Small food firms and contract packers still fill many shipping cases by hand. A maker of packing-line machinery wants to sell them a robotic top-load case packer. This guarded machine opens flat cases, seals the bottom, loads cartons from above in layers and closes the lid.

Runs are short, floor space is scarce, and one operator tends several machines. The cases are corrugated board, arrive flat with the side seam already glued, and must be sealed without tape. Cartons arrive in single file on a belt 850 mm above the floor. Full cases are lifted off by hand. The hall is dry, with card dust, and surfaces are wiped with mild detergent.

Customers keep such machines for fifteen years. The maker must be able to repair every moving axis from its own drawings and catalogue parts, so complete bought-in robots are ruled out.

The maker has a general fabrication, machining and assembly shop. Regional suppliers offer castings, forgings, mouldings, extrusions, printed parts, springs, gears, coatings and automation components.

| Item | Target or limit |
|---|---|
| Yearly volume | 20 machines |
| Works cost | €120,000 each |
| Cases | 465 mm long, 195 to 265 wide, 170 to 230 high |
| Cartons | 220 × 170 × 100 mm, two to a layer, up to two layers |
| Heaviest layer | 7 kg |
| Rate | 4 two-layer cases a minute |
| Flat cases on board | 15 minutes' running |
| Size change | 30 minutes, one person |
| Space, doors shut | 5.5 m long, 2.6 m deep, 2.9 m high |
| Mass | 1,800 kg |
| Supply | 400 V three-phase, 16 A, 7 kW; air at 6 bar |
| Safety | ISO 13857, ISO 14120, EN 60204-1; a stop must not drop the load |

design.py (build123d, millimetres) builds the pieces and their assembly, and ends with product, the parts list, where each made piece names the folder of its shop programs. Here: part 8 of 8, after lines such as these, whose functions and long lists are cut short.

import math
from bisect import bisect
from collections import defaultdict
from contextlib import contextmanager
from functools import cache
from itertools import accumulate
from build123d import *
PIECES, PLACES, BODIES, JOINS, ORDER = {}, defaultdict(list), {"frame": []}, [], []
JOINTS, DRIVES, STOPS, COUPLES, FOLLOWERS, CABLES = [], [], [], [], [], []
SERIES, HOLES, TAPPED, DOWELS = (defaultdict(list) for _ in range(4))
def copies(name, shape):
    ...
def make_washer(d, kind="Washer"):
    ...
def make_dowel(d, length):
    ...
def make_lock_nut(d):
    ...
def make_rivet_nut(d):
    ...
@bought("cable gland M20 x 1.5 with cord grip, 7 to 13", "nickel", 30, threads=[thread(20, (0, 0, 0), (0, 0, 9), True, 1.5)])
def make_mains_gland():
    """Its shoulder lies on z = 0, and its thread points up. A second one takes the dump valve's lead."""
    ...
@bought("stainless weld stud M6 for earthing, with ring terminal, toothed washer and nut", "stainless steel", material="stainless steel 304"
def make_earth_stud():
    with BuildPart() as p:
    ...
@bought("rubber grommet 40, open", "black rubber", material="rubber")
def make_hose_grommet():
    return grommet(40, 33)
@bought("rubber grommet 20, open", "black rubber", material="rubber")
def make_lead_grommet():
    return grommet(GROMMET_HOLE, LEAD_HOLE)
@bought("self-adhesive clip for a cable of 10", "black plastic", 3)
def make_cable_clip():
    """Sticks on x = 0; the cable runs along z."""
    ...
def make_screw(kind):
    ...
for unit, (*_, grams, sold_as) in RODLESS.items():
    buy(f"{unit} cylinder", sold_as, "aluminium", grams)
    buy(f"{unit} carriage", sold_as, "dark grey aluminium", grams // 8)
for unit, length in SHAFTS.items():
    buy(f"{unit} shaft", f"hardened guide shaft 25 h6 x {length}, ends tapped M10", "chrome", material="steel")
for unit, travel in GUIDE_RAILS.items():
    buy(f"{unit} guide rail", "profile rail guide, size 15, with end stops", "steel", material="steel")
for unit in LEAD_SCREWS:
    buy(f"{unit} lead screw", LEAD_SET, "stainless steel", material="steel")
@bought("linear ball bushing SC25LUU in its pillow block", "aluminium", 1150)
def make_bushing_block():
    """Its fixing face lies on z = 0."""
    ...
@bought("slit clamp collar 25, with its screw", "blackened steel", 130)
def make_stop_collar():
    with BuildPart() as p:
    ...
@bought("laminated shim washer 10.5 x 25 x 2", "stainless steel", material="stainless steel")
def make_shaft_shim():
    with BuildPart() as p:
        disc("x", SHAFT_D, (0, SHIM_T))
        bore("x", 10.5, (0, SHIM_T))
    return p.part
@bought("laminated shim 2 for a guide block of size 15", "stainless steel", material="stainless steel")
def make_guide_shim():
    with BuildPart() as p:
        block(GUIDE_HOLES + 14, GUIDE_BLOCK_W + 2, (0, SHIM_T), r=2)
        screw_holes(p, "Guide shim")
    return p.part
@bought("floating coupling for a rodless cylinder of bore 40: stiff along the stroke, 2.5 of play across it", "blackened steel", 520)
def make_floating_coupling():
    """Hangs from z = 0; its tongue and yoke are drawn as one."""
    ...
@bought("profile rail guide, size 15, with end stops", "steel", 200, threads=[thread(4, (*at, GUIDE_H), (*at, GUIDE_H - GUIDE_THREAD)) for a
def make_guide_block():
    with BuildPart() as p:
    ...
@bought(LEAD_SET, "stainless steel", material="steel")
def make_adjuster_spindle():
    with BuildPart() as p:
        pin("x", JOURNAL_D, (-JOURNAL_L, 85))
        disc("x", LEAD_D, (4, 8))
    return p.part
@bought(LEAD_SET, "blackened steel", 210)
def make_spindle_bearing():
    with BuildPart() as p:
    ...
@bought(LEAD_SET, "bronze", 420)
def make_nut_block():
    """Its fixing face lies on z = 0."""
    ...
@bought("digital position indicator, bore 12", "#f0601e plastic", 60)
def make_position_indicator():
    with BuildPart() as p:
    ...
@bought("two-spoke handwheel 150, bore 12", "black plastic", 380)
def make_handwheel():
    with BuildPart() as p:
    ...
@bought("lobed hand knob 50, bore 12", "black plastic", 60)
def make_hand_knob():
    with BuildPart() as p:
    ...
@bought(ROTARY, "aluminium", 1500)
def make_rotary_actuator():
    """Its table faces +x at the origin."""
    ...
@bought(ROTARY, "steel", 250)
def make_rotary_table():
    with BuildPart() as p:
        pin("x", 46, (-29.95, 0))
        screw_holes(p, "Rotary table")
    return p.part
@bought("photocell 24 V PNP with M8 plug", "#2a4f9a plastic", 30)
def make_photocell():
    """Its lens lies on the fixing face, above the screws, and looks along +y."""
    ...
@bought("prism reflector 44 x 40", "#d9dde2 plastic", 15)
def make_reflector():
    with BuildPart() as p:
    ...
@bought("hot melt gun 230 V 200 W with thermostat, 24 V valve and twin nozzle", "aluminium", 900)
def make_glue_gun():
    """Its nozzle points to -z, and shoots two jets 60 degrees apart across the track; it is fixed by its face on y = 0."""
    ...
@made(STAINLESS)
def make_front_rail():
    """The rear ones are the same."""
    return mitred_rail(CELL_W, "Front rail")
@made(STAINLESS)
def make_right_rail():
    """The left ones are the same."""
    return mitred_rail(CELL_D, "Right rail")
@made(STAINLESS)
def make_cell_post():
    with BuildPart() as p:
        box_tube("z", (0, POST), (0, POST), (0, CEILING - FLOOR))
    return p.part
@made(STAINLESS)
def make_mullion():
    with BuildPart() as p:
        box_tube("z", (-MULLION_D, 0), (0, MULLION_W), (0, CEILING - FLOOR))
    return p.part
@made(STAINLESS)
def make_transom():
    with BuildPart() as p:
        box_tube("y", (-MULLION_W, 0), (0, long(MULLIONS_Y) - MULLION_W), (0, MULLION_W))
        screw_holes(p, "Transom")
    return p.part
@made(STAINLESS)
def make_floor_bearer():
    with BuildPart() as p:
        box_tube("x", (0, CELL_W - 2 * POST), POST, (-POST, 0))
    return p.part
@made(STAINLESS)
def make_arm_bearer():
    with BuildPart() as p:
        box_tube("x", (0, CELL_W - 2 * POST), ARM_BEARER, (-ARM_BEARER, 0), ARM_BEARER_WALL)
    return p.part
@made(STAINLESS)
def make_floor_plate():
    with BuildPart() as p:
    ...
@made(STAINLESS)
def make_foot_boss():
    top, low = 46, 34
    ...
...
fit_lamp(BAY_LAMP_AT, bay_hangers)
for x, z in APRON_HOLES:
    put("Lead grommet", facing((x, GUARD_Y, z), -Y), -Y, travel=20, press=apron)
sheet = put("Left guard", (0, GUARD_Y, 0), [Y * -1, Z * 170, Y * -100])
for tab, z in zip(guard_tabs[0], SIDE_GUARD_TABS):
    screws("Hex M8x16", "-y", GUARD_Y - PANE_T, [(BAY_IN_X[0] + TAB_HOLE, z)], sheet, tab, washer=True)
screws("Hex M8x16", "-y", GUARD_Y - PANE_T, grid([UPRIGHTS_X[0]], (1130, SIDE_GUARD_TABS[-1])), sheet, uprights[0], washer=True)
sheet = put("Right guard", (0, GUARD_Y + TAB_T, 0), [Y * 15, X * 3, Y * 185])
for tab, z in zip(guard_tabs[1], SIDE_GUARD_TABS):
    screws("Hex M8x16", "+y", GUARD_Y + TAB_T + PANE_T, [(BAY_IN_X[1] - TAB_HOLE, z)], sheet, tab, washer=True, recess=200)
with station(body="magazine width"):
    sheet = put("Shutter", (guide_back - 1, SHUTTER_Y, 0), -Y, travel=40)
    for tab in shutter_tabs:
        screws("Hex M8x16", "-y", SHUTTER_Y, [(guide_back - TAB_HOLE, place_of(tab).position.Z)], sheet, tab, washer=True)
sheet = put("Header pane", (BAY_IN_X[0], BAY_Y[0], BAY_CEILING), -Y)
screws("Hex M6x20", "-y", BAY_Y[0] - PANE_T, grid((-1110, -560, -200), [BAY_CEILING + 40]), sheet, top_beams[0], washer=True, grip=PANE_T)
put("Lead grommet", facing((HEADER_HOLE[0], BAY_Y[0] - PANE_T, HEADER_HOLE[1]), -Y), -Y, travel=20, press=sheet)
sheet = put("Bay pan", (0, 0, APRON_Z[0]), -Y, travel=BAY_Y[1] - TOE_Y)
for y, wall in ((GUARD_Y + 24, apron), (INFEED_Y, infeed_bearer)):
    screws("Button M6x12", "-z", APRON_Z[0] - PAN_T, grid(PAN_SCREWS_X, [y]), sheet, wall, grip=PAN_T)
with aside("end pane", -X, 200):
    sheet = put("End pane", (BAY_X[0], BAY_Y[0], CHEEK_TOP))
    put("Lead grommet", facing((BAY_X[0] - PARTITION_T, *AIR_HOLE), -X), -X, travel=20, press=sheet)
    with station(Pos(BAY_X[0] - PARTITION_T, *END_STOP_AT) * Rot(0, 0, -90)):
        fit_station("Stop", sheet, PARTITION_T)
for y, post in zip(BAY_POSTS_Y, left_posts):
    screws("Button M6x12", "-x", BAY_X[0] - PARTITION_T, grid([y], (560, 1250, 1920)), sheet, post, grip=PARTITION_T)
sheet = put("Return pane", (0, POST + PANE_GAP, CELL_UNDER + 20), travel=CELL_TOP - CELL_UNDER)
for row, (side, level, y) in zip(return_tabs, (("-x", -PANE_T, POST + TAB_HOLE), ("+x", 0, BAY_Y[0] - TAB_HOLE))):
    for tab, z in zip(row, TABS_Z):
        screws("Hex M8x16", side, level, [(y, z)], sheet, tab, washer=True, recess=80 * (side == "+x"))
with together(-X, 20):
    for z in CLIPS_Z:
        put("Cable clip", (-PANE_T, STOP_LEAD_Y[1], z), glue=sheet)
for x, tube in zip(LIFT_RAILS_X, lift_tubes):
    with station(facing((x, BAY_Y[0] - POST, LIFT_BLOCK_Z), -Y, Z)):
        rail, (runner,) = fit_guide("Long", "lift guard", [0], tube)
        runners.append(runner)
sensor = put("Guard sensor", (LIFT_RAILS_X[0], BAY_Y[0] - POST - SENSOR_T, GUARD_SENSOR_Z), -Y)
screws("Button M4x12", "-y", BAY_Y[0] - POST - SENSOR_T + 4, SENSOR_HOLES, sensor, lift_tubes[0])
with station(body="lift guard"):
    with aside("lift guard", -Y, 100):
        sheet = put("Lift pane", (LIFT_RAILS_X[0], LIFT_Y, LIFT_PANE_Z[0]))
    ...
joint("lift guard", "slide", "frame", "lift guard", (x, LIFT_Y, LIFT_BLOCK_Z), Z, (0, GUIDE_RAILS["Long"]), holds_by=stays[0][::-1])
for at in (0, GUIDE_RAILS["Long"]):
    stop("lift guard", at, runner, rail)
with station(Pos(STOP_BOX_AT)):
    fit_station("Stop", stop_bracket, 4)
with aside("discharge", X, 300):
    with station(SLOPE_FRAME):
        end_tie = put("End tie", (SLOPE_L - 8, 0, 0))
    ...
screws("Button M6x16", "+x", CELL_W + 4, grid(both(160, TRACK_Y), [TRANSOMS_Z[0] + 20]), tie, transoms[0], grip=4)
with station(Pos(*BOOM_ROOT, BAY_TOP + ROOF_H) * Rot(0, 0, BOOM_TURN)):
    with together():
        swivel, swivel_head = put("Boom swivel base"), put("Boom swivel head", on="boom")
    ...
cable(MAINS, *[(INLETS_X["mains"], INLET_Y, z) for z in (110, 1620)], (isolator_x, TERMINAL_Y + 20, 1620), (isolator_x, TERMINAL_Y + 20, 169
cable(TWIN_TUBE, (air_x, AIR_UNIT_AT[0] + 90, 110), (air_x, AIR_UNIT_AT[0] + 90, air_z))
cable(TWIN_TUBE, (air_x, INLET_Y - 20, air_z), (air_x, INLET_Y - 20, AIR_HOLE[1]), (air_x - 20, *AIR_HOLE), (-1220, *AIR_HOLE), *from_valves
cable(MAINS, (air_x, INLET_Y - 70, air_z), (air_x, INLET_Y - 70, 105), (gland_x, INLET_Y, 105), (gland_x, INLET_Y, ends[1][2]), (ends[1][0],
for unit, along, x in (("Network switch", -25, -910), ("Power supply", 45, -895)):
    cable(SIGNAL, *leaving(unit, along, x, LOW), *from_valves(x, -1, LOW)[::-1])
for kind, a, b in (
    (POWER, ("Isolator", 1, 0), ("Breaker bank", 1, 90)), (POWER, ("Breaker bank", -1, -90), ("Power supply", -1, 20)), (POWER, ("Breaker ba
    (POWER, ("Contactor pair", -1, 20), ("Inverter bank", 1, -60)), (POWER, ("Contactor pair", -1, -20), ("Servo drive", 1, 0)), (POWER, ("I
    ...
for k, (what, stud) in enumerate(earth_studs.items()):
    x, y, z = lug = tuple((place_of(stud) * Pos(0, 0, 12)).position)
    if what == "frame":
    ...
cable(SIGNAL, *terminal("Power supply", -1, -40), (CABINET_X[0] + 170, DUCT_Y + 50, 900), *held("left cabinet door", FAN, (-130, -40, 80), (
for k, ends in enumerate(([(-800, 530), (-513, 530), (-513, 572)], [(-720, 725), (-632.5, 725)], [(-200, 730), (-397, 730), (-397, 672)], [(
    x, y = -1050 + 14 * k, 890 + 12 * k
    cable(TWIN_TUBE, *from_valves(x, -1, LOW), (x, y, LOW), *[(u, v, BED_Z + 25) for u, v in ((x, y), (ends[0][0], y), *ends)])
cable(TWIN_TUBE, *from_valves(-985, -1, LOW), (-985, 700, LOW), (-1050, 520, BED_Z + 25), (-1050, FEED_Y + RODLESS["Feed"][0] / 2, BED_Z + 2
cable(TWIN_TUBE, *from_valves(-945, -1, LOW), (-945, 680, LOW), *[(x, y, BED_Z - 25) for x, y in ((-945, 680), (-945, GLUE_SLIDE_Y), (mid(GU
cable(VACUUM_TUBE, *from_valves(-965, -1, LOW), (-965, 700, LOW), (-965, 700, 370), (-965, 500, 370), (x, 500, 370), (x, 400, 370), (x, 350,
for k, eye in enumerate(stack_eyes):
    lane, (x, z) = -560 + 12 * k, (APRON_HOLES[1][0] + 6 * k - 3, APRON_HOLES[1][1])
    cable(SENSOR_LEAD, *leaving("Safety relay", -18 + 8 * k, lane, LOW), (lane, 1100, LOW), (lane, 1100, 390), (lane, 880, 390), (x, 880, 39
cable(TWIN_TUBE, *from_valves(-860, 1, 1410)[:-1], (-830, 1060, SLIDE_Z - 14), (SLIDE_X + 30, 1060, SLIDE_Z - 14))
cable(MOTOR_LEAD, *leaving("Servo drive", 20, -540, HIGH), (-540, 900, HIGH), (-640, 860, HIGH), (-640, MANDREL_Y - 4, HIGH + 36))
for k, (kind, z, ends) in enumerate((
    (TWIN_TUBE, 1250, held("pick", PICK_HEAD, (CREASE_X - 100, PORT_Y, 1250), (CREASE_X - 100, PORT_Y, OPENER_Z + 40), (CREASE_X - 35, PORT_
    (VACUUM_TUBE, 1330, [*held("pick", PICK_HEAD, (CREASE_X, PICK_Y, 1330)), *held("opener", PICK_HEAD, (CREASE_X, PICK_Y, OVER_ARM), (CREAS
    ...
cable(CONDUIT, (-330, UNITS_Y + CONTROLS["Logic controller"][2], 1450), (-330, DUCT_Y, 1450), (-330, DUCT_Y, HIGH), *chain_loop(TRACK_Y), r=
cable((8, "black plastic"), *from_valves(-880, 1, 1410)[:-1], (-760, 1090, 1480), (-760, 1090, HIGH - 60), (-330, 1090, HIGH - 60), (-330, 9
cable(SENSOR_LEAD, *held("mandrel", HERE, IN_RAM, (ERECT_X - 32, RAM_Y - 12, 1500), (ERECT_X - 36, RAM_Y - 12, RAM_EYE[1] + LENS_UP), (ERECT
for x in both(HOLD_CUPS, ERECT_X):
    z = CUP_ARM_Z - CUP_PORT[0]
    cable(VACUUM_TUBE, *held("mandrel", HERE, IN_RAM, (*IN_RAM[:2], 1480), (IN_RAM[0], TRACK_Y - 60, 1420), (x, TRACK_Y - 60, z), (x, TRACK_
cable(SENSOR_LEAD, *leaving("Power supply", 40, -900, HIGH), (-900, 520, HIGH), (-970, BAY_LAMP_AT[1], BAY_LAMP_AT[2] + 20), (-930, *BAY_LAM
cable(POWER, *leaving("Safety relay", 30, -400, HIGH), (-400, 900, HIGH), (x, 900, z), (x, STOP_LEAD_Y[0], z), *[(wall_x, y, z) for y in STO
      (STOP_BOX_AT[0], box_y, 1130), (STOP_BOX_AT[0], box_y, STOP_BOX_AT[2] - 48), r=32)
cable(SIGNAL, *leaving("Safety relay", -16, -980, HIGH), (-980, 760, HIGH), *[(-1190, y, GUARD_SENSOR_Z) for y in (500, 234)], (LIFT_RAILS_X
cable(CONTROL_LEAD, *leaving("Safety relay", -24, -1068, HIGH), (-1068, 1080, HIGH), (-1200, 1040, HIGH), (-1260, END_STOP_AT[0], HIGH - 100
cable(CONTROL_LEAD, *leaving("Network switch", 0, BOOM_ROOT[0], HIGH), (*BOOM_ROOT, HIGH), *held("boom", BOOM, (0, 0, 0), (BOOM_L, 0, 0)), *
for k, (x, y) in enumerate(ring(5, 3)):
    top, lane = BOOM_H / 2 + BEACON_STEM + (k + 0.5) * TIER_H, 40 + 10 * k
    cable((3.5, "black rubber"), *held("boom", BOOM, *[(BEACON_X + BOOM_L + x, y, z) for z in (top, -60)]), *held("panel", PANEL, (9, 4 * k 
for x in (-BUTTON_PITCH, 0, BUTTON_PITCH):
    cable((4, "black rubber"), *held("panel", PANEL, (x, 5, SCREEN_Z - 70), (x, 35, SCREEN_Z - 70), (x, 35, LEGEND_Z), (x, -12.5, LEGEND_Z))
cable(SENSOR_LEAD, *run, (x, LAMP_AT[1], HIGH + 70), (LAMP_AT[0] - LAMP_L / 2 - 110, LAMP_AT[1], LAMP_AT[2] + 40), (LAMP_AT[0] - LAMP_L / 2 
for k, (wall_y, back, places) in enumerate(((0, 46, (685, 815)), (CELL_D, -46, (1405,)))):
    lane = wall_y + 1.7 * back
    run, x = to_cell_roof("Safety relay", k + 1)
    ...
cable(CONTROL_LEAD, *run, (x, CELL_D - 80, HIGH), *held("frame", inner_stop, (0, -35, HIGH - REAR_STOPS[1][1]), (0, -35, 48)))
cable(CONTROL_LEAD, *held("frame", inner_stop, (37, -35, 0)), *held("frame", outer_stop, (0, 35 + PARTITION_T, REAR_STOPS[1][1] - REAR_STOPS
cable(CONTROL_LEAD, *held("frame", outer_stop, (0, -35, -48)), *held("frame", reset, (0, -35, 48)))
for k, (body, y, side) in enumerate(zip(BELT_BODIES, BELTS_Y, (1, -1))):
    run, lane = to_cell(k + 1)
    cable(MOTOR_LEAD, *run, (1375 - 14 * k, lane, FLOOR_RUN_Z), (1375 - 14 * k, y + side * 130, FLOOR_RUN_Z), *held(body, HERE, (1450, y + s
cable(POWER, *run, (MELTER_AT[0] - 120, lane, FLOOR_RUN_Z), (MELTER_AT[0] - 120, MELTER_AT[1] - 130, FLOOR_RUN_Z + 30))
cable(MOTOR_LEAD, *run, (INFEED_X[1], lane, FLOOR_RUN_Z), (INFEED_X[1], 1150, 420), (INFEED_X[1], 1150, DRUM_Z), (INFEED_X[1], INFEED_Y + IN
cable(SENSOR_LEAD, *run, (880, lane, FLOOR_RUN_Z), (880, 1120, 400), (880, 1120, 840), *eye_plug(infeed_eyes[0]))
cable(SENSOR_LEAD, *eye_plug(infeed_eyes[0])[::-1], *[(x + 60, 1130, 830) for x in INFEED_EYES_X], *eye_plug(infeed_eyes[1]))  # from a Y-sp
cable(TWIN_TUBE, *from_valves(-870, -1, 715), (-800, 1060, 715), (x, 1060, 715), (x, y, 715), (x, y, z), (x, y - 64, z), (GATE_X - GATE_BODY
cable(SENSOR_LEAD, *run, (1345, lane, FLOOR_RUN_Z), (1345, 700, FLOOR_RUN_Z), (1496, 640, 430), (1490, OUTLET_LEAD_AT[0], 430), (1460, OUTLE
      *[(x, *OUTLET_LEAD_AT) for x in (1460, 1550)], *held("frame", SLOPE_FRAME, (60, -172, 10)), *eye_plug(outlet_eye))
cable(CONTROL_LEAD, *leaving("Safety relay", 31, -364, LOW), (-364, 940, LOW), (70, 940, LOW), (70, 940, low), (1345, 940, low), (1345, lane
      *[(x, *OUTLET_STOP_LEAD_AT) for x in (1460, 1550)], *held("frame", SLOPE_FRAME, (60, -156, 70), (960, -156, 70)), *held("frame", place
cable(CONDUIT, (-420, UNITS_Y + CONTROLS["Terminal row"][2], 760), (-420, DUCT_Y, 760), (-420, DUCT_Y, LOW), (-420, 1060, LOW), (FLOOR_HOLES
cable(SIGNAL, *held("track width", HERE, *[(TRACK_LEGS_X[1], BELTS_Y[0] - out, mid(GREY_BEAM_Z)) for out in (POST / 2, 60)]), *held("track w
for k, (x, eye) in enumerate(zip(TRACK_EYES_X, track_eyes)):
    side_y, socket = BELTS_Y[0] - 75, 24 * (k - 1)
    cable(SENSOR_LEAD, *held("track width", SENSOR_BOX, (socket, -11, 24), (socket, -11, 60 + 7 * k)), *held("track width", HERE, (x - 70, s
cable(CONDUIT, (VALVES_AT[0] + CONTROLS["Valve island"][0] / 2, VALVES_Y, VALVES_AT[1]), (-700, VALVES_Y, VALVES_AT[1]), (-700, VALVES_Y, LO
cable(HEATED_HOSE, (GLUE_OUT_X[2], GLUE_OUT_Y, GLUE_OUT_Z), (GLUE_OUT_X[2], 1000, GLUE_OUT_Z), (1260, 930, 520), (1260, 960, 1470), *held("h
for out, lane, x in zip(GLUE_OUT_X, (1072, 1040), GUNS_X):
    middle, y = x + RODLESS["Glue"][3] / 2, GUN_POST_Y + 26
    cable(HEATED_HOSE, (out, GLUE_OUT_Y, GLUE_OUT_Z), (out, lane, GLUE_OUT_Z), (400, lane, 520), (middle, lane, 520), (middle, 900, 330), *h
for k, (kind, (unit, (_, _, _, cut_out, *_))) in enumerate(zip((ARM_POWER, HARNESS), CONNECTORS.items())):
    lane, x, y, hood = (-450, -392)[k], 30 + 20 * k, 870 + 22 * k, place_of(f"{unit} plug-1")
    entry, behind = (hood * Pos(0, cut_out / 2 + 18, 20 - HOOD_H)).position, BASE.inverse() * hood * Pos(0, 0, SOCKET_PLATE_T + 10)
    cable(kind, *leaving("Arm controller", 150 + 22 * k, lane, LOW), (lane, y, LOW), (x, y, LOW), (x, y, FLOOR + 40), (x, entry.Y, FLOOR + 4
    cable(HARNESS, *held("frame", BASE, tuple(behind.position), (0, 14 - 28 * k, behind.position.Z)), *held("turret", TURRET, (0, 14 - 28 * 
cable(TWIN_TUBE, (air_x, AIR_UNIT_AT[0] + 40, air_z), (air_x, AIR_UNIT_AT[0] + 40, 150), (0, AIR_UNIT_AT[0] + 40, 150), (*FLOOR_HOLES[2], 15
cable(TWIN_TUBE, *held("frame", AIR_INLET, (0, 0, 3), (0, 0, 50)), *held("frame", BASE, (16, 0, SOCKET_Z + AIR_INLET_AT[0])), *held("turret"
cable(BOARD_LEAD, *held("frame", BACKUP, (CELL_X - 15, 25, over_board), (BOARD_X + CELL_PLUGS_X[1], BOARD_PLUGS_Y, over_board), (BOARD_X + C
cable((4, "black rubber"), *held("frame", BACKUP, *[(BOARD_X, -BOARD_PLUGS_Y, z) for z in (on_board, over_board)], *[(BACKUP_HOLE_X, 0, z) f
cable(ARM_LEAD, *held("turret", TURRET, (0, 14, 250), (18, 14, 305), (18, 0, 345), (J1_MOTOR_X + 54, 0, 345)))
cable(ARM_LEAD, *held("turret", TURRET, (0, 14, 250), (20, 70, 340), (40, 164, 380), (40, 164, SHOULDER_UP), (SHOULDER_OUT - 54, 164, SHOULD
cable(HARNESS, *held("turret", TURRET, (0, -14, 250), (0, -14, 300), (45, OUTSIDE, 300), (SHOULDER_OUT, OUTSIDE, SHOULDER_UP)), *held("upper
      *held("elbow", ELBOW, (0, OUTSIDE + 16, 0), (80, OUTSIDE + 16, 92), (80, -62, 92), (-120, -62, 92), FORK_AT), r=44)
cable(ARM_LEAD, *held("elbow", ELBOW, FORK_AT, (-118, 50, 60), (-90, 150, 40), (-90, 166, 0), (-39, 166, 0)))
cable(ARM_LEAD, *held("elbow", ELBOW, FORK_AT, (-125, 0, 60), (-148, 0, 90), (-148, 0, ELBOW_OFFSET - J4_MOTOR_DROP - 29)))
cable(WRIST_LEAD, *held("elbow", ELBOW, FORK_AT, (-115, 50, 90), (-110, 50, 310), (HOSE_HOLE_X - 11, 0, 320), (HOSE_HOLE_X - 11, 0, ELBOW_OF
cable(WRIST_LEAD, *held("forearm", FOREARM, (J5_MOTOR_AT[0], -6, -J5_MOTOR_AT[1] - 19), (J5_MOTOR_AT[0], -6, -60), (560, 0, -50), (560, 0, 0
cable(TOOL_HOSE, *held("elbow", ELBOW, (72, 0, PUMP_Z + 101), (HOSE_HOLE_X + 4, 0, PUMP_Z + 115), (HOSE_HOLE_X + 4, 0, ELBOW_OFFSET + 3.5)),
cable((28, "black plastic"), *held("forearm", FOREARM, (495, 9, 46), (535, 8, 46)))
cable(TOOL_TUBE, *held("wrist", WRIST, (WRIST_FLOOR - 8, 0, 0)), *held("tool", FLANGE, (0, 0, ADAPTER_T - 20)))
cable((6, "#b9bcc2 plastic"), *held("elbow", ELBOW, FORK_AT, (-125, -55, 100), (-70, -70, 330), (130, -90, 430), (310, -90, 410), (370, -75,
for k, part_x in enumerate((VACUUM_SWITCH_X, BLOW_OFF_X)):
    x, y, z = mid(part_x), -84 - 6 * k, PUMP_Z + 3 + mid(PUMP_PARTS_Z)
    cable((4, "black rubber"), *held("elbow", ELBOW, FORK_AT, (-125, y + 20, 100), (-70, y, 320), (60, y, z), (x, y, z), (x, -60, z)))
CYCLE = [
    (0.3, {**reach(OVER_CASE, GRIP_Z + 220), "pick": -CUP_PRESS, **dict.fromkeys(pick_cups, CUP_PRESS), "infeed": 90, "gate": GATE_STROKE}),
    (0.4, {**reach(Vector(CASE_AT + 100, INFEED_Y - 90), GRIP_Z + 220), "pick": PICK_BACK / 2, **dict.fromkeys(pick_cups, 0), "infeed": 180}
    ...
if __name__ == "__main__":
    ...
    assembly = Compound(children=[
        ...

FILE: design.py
        *copies("Shoulder reducer input", make_reducer_input("Shoulder")),  # Shoulder reducer input
        *copies("Shoulder reducer seal", make_reducer_seal("Shoulder")),  # Shoulder reducer seal
        *copies("Elbow reducer case", make_reducer_case("Elbow")),  # Elbow reducer case
        *copies("Elbow reducer output", make_reducer_output("Elbow")),  # Elbow reducer output
        *copies("Elbow reducer input", make_reducer_input("Elbow")),  # Elbow reducer input
        *copies("Elbow reducer seal", make_reducer_seal("Elbow")),  # Elbow reducer seal
        *copies("Roll reducer case", make_reducer_case("Roll")),  # Roll reducer case
        *copies("Roll reducer output", make_reducer_output("Roll")),  # Roll reducer output
        *copies("Roll reducer input", make_reducer_input("Roll")),  # Roll reducer input
        *copies("Roll reducer seal", make_reducer_seal("Roll")),  # Roll reducer seal
        *copies("Bend reducer case", make_reducer_case("Bend")),  # Bend reducer case
        *copies("Bend reducer output", make_reducer_output("Bend")),  # Bend reducer output
        *copies("Bend reducer input", make_reducer_input("Bend")),  # Bend reducer input
        *copies("Bend reducer seal", make_reducer_seal("Bend")),  # Bend reducer seal
        *copies("Flange reducer case", make_reducer_case("Flange")),  # Flange reducer case
        *copies("Flange reducer output", make_reducer_output("Flange")),  # Flange reducer output
        *copies("Flange reducer input", make_reducer_input("Flange")),  # Flange reducer input
        *copies("Flange reducer seal", make_reducer_seal("Flange")),  # Flange reducer seal
        *copies("Arm base", make_arm_base()),  # Arm base
        *copies("Turret", make_turret()),  # Turret
        *copies("Upper arm", make_upper_arm()),  # Upper arm
        *copies("Elbow casing", make_elbow_casing()),  # Elbow casing
        *copies("Forearm", make_forearm()),  # Forearm
        *copies("Roll flange", make_roll_flange()),  # Roll flange
        *copies("Wrist housing", make_wrist_housing()),  # Wrist housing
        *copies("Wrist trunnion", make_wrist_trunnion()),  # Wrist trunnion
        *copies("Wrist inner ring", make_wrist_inner_ring()),  # Wrist inner ring
        *copies("Wrist outer ring", make_wrist_outer_ring()),  # Wrist outer ring
        *copies("Bend motor plate", make_bend_motor_plate()),  # Bend motor plate
        *copies("Motor pulley", make_motor_pulley()),  # Motor pulley
        *copies("Reducer pulley", make_reducer_pulley()),  # Reducer pulley
        *copies("Wrist belt", make_wrist_belt()),  # Wrist belt
        *copies("Forearm cover", make_forearm_cover()),  # Forearm cover
        *copies("Shoulder cover", make_shoulder_cover()),  # Shoulder cover
        *copies("Elbow cover", make_elbow_cover()),  # Elbow cover
        *copies("Cable shroud", make_cable_shroud()),  # Cable shroud
        *copies("Inspection plug", make_inspection_plug()),  # Inspection plug
        *copies("Grease plug", make_grease_plug()),  # Grease plug
        *copies("Pump bracket", make_pump_bracket()),  # Pump bracket
        *copies("Vacuum pump", make_vacuum_pump()),  # Vacuum pump
        *copies("Pump valve", make_pump_valve()),  # Pump valve
        *copies("Blow off valve", make_blow_off_valve()),  # Blow off valve
        *copies("Tool adapter", make_tool_adapter()),  # Tool adapter
        *copies("Tool plate", make_tool_plate()),  # Tool plate
        *copies("Tool body", make_tool_body()),  # Tool body
        *copies("Tool seal", make_tool_seal()),  # Tool seal
        *copies("Cup fitting", make_cup_fitting()),  # Cup fitting
        *copies("Tool cup", make_tool_cup()),  # Tool cup
        *copies("Tool swivel", make_tool_swivel()),  # Tool swivel
        *copies("Air inlet", make_air_inlet()),  # Air inlet
        *copies("Pedestal tube", make_pedestal_tube()),  # Pedestal tube
        *copies("Pedestal plate", make_pedestal_plate()),  # Pedestal plate
        *copies("Waist stop", make_waist_stop()),  # Waist stop
        *copies("Waist lug", make_waist_lug()),  # Waist lug
        *copies("Socket plate", make_socket_plate()),  # Socket plate
        *copies("Power socket", make_base_socket("Power")),  # Power socket
        *copies("Power plug", make_base_plug("Power")),  # Power plug
        *copies("Signal socket", make_base_socket("Signal")),  # Signal socket
        *copies("Signal plug", make_base_plug("Signal")),  # Signal plug
        *copies("Panel nut", make_panel_nut()),  # Panel nut
        *copies("Board spacer", make_board_spacer()),  # Board spacer
        *copies("Backup board", make_backup_board()),  # Backup board
        *copies("Backup cell", make_backup_cell()),  # Backup cell
        *copies("Backup cover", make_backup_cover()),  # Backup cover
        *copies("Button screw M8x12", make_screw("Button M8x12")),  # Button screw M8x12
        *copies("Hex screw M6x20", make_screw("Hex M6x20")),  # Hex screw M6x20
        *copies("Button screw M6x20", make_screw("Button M6x20")),  # Button screw M6x20
        *copies("Rivet nut M6", make_rivet_nut(6)),  # Rivet nut M6
        *copies("Alloy screw M3x12", make_screw("Alloy M3x12")),  # Alloy screw M3x12
        *copies("Button screw M6x12", make_screw("Button M6x12")),  # Button screw M6x12
        *copies("Cap screw M5x14", make_screw("Cap M5x14")),  # Cap screw M5x14
        *copies("Cap screw M6x16", make_screw("Cap M6x16")),  # Cap screw M6x16
        *copies("Hex screw M10x30", make_screw("Hex M10x30")),  # Hex screw M10x30
        *copies("Lock nut M10", make_lock_nut(10)),  # Lock nut M10
        *copies("Cap screw M6x20", make_screw("Cap M6x20")),  # Cap screw M6x20
        *copies("Cap screw M8x20", make_screw("Cap M8x20")),  # Cap screw M8x20
        *copies("Alloy screw M4x30", make_screw("Alloy M4x30")),  # Alloy screw M4x30
        *copies("Set screw M5x8", make_screw("Set M5x8")),  # Set screw M5x8
        *copies("Sunk screw M6x30", make_screw("Sunk M6x30")),  # Sunk screw M6x30
        *copies("Hex screw M8x16", make_screw("Hex M8x16")),  # Hex screw M8x16
        *copies("Button screw M6x16", make_screw("Button M6x16")),  # Button screw M6x16
        *copies("Washer M6", make_washer(6)),  # Washer M6
        *copies("Button screw M4x12", make_screw("Button M4x12")),  # Button screw M4x12
        *copies("Alloy screw M8x30", make_screw("Alloy M8x30")),  # Alloy screw M8x30
        *copies("Alloy screw M10x40", make_screw("Alloy M10x40")),  # Alloy screw M10x40
        *copies("Set screw M3x3", make_screw("Set M3x3")),  # Set screw M3x3
        *copies("Alloy screw M6x30", make_screw("Alloy M6x30")),  # Alloy screw M6x30
        *copies("Dowel 4x8", make_dowel(4, 8)),  # Dowel 4x8
        *copies("Dowel 6x14", make_dowel(6, 14)),  # Dowel 6x14
        *copies("Alloy screw M5x20", make_screw("Alloy M5x20")),  # Alloy screw M5x20
        *copies("Washer M8", make_washer(8)),  # Washer M8
        *copies("Lock nut M20", make_lock_nut(20)),  # Lock nut M20
        *copies("Hex screw M10x50", make_screw("Hex M10x50")),  # Hex screw M10x50
        *copies("Cap screw M4x16", make_screw("Cap M4x16")),  # Cap screw M4x16
        *copies("Alloy screw M5x12", make_screw("Alloy M5x12")),  # Alloy screw M5x12
        *copies("Thick washer M4", make_washer(4, "Thick washer")),  # Thick washer M4
        *copies("Hard washer M8", make_washer(8, "Hard washer")),  # Hard washer M8
        *copies("Hard washer M10", make_washer(10, "Hard washer")),  # Hard washer M10
    ])

    for name, threads in TAPPED.items():
        if threads:
            PIECES[name]["threads"] = PIECES[name].get("threads", []) + threads
    product = {
        "name": "Robotic top-load case packer",
        "yearly": 20,
        "pieces": {name: entry for name, entry in PIECES.items() if PLACES[name]},
        "bodies": BODIES,
        "joins": JOINS,
        "joints": JOINTS,
        "stops": STOPS,
        "couples": COUPLES,
        "followers": FOLLOWERS,
        "drives": DRIVES,
        "tools": [{"on": tool_body, "at": TOOL_POINT, "payload_kg": 7}],  # the tool takes the rest of the arm's 12 kg
        # 400 V three-phase, 16 A: mains cable, isolator, breakers. From them the melter (4.5 A), the 24 V supply, the arm's controller (4 A),
        #   and, through the two safety contactors, the side belts' servo drives (0.8 A each), the infeed's inverter (0.3 A) and the mandrel's
        #   servo drive (3 A). Each motor has its own orange lead, which also carries its encoder and the mandrel's brake.
        #   The earth bar has a wire to a stud on the frame, the cabinet and each of its doors; motors, melter and arm are earthed by their leads.
        #   The cables' cores, and the wires inside ducts, are not drawn one by one
        # 24 V, 20 A, from the power supply's fuses: logic controller, network switch, valve island, cabinet fan, lamps
        #   and the photocells of mandrel, infeed (two), track (three, through the sensor box) and discharge, and through the boom the screen, its buttons and the beacon.
        #   The network links the logic controller to the valve island, the drives and the arm's controller. The belts stop by their encoders.
        # Stop circuit, two channels: five stop buttons (magazine, infeed, discharge, and outside and inside the rear door), the seven guard switches and
        #   the stack's two photocells, to the safety relay. It drops both contactors and the dump valve, and has a lead to the torque-off
        #   input of each drive and to the stop and fence inputs of the arm's controller. After the rear door, only the button beside it resets.
        # Arm, 200 V servo (J1, J2 20 A peak; J3 12 A; J4 4 A; J5, J6 3 A): the power cable and its 32 poles take phases and 24 V brakes, the signal
        #   cable the 5 V encoders; each motor's lead carries all three. The 3.6 V cell backs the encoders up through its board: 0.3 mA, seven years.
        # Air, 5.5 bar: service unit, dump valve, valve island, a tube with the reed switches' leads to each cylinder, and tubes to the cups.
        #   The ejector on the elbow is fed ahead of the dump valve and has a check valve, so the tool keeps its load through a stop; its
        #   blow-off valve lets the load go. Its two valves and its vacuum switch are on the arm controller's 24 V outputs and input.
        #   The heated hoses carry the guns' heater and valve leads.
        "cables": CABLES,
        "order": ORDER,
        "show": [{"move": move, "seconds": seconds, "steady": True} for seconds, move in CYCLE],
        "spec": {
            "grams": 1400000,
            "volts": 400,
            "watts": 7000,
            "flows": [{"of": "air", "bar": 0.6, "in": TOOL_PORTS[0], "out": TOOL_PORTS[1], "bore": 3}],  # the tool's vacuum, from a cup to the swivel
        },
    }
